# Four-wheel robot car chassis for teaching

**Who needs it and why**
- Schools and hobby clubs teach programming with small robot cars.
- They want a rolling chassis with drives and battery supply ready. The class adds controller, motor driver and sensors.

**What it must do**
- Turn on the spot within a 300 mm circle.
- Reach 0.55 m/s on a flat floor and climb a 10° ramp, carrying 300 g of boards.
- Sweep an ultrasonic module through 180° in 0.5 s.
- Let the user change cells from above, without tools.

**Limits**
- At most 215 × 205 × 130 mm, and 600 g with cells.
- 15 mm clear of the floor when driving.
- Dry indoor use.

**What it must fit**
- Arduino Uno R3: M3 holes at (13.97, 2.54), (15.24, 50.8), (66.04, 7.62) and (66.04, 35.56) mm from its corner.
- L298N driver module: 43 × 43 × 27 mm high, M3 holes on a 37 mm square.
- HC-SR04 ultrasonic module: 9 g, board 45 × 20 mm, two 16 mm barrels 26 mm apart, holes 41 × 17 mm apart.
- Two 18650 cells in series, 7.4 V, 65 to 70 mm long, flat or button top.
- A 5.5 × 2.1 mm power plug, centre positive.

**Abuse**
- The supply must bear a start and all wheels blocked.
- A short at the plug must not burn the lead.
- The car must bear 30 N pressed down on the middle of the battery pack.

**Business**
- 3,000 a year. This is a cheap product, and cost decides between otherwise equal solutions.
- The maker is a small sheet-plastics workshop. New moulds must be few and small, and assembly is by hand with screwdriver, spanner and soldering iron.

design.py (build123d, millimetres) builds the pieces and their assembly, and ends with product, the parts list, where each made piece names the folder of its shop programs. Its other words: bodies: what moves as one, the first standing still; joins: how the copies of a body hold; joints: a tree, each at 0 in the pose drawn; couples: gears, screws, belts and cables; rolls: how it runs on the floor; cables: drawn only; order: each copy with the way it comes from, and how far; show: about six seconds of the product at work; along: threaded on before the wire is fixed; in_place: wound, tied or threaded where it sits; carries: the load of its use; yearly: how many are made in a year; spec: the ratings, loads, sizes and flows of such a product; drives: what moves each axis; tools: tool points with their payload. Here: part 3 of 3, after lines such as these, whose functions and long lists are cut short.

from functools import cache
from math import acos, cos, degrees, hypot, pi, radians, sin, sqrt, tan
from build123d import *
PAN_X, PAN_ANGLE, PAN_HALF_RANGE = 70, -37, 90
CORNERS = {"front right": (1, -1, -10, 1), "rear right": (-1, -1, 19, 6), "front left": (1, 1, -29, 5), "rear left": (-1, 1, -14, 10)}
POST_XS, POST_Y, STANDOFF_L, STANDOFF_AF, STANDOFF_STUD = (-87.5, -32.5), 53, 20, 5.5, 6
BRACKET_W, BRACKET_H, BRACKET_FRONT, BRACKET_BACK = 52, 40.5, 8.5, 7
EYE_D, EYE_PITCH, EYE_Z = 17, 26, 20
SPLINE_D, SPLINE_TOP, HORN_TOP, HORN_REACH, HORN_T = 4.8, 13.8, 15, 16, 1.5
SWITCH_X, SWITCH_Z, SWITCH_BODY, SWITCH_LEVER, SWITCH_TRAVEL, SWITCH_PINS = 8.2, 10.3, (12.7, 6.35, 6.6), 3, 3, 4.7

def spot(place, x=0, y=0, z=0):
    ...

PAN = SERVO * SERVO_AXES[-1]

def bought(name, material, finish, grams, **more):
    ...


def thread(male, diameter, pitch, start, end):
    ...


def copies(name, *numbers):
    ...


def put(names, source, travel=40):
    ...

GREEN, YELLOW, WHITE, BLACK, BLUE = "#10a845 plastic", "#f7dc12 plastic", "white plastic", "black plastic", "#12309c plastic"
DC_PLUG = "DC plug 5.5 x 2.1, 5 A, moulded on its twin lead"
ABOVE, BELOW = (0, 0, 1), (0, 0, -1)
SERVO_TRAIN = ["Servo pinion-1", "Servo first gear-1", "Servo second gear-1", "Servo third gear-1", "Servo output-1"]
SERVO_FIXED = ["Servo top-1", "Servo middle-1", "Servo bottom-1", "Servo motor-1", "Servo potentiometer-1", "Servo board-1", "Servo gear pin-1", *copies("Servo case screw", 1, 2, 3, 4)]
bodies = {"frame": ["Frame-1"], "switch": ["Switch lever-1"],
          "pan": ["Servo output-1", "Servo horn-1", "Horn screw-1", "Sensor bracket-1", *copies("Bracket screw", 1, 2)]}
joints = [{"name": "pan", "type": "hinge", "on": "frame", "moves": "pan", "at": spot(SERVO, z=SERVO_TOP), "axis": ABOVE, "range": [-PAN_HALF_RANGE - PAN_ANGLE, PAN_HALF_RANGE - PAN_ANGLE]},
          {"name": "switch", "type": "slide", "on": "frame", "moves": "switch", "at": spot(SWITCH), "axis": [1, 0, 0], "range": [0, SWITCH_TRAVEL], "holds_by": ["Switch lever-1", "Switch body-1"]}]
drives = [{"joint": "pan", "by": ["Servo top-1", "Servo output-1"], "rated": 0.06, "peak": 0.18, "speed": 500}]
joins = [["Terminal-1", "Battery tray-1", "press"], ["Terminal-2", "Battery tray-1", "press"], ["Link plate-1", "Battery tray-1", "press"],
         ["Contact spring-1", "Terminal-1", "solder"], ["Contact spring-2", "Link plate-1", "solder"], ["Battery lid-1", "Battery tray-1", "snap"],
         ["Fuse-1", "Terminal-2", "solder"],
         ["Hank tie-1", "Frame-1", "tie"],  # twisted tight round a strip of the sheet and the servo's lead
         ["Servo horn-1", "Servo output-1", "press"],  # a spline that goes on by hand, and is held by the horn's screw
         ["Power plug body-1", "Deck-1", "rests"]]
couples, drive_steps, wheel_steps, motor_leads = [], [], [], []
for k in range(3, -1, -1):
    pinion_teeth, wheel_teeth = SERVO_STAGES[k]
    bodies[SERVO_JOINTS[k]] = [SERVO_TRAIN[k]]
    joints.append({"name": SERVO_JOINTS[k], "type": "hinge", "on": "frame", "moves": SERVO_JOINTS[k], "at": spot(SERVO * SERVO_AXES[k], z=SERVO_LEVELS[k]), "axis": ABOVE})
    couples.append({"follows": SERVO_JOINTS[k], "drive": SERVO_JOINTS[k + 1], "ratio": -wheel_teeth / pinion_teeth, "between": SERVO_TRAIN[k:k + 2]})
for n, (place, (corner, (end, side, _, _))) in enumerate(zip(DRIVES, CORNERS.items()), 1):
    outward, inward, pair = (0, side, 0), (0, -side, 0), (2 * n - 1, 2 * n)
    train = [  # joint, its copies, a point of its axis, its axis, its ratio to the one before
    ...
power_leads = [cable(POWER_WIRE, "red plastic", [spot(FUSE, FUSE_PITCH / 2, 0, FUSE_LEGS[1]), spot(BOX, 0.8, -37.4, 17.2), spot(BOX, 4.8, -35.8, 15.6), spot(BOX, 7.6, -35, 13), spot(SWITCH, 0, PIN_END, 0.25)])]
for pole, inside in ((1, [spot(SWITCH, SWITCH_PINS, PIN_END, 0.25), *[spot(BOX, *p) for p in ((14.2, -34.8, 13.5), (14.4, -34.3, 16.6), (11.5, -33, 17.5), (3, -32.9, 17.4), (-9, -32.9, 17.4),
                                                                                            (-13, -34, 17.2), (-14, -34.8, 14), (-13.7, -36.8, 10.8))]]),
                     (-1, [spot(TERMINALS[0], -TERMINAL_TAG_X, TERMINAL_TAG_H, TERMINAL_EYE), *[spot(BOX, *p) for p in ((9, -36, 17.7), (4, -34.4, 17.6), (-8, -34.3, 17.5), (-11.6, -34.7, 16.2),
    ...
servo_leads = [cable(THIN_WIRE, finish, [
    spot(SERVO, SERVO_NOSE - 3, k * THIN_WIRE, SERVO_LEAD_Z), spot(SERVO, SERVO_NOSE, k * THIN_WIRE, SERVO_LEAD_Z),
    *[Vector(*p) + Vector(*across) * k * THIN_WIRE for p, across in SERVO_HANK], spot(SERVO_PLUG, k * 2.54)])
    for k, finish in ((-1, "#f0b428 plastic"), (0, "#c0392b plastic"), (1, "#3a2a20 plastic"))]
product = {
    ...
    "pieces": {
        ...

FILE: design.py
        "Power plug barrel": bought(DC_PLUG, "brass", "chrome", 0.4),
        "Twist tie": bought("twist tie, plastic-coated wire", "PVC", BLACK, 0.2),
        "Hank tie": bought("twist tie 80 long, plastic-coated wire", "PVC", BLACK, 0.2, flexible=True),
        "Motor tie": bought("cable tie 2.5 x 100, nylon, 80 N", "nylon", BLACK, 0.3, flexible=True),
        "Lead stop": bought("cable tie 2.5 x 60, nylon, 80 N", "nylon", BLACK, 0.12),
        "Lower standoff": bought("nylon hexagon standoff M3 x 20, female-female", "nylon", WHITE, 0.45,
                                 threads=[thread(False, 3, 0.5, 0, STANDOFF_L / 2), thread(False, 3, 0.5, STANDOFF_L, STANDOFF_L / 2)]),
        "Upper standoff": bought("nylon hexagon standoff M3 x 20 + 6, male-female", "nylon", WHITE, 0.6,
                                 threads=[thread(True, 3, 0.5, 0, -STANDOFF_STUD), thread(False, 3, 0.5, STANDOFF_L, STANDOFF_L - STANDOFF_STUD)]),
        "Post screw": {"bought": "ISO7045 M3x6", "finish": "chrome"},
        "Motor bolt": {"bought": "ISO7045 M3x30"},
        "Box bolt": {"bought": "ISO7045 M3x10"},
        "Servo bolt": {"bought": "ISO7045 M2x10", "finish": "chrome"},
        "Horn screw": {"bought": "ISO7045 M2x6"},
        "Bracket screw": {"bought": "TAPPING 1.7x5"},
        "M3 nut": {"bought": "ISO10511 M3"},
        "M2 nut": bought("square nut DIN 562 M2", "steel", "zinc steel", 0.12, threads=[thread(False, 2, 0.4, 0, 1.2)]),
    },
    "bodies": bodies,
    "joins": joins,
    "joints": joints,
    "couples": couples,
    "drives": drives,
    "rolls": {"along": [1, 0, 0], "wheels": [[f"{corner} wheel", f"Tyre-{n}"] for n, corner in enumerate(CORNERS, 1)]},
    "tools": [{"on": "Sensor bracket-1", "at": spot(PAN, BRACKET_FRONT, 0, HORN_TOP + EYE_Z), "payload_kg": 0.009}],  # the buyer's HC-SR04 module
    "carries": [{"on": ["Frame-1"], "newtons": 3}],
    # The kit has no controller or driver: the buyer's boards go on the frame, and every lead ends in the plug for them.
    # Pack rail: two protected 18650 cells in series, 7.4 V (8.4 V full), through the fuse and the slide switch to the 5.5 x 2.1 plug,
    #   centre positive: up to 3 A when the tyres slip, and 4.7 A at the start or with all wheels blocked. The switch is the stop: it cuts every drive.
    #   Switch (6 A) and plug (5 A) bear that current; the fuse opens by 5.1 A, below the switch's rating.
    # Motor rail: 6 V by PWM from the buyer's dual H-bridge, one channel a side; each motor takes 0.16 A free and 1.3 A stalled,
    #   by its red and black lead and two-way plug. The motors have no brake or encoder.
    # Servo rail: 5 V from the buyer's regulator, 0.7 A stalled; brown, red and orange (pulse) run from the three-way plug
    #   to the servo's own board, which reads the potentiometer and drives the motor.
    "cables": power_leads + motor_leads + servo_leads,
    "order": [
        {"put": ["Frame-1"]},
        put(copies("Lower standoff", 1, 2, 3, 4), ABOVE), put(copies("Post screw", 1, 2, 3, 4), BELOW), put(copies("Upper standoff", 1, 2, 3, 4), ABOVE),
        *drive_steps,
        put(SERVO_FIXED + SERVO_TRAIN, BELOW), put(copies("Servo bolt", 1, 2), ABOVE), put(copies("M2 nut", 1, 2), BELOW),
        put("Servo plug-1", BELOW), {"put": ["Hank tie-1"], "in_place": "tied"},
        {"group": "minus contact", "steps": [{"put": ["Terminal-1"]}, put("Contact spring-1", (0, 1, 0))]},
        {"group": "plus contact", "steps": [{"put": ["Terminal-2"]}, put("Fuse-1", BELOW)]},
        {"group": "link contact", "steps": [{"put": ["Link plate-1"]}, put("Contact spring-2", (0, -1, 0))]},
        {"group": "deck", "steps": [
            {"put": ["Deck-1"]}, put("Battery tray-1", ABOVE), put(copies("Box bolt", 1, 2), ABOVE), put(copies("M3 nut", 9, 10), BELOW),
            # Switch, both contacts and the lead are wired together on the bench and drop in ready: no iron enters the tray.
            put(["Switch body-1", "Switch lever-1"], ABOVE), put("Lead stop-1", ABOVE), put("@minus contact", ABOVE), put("@plus contact", ABOVE), put("@link contact", ABOVE)]},
        put("@deck", ABOVE), put(copies("Post screw", 5, 6, 7, 8), ABOVE), put(copies("Cell", 1, 2), ABOVE),
        {"put": ["Battery lid-1"], "path": [[0, -4, 0], [0, 0, 20]]},
        put(["Power plug body-1", "Power plug barrel-1"], ABOVE), put("Twist tie-1", ABOVE),
        {"group": "sensor head", "steps": [{"put": ["Servo horn-1"]}, put("Sensor bracket-1", ABOVE), put(copies("Bracket screw", 1, 2), ABOVE, 50)]},
        put("@sensor head", ABOVE), put("Horn screw-1", ABOVE, 50),
        *wheel_steps,
    ],
    "show": [
        {"move": {"switch": SWITCH_TRAVEL}, "seconds": 0.4},
        {"move": {"pan": -PAN_ANGLE}, "seconds": 0.5},
        {"move": {"roll": 200}, "seconds": 1.5},
        {"move": {"pan": -PAN_ANGLE + 80}, "seconds": 0.7},
        {"move": {"pan": -PAN_ANGLE - 80}, "seconds": 1.1},
        {"move": {"roll": 0, "pan": 0}, "seconds": 1.8},
    ],
    "spec": {"size": [190, None, None], "grams": 500, "volts": 7.4},
}
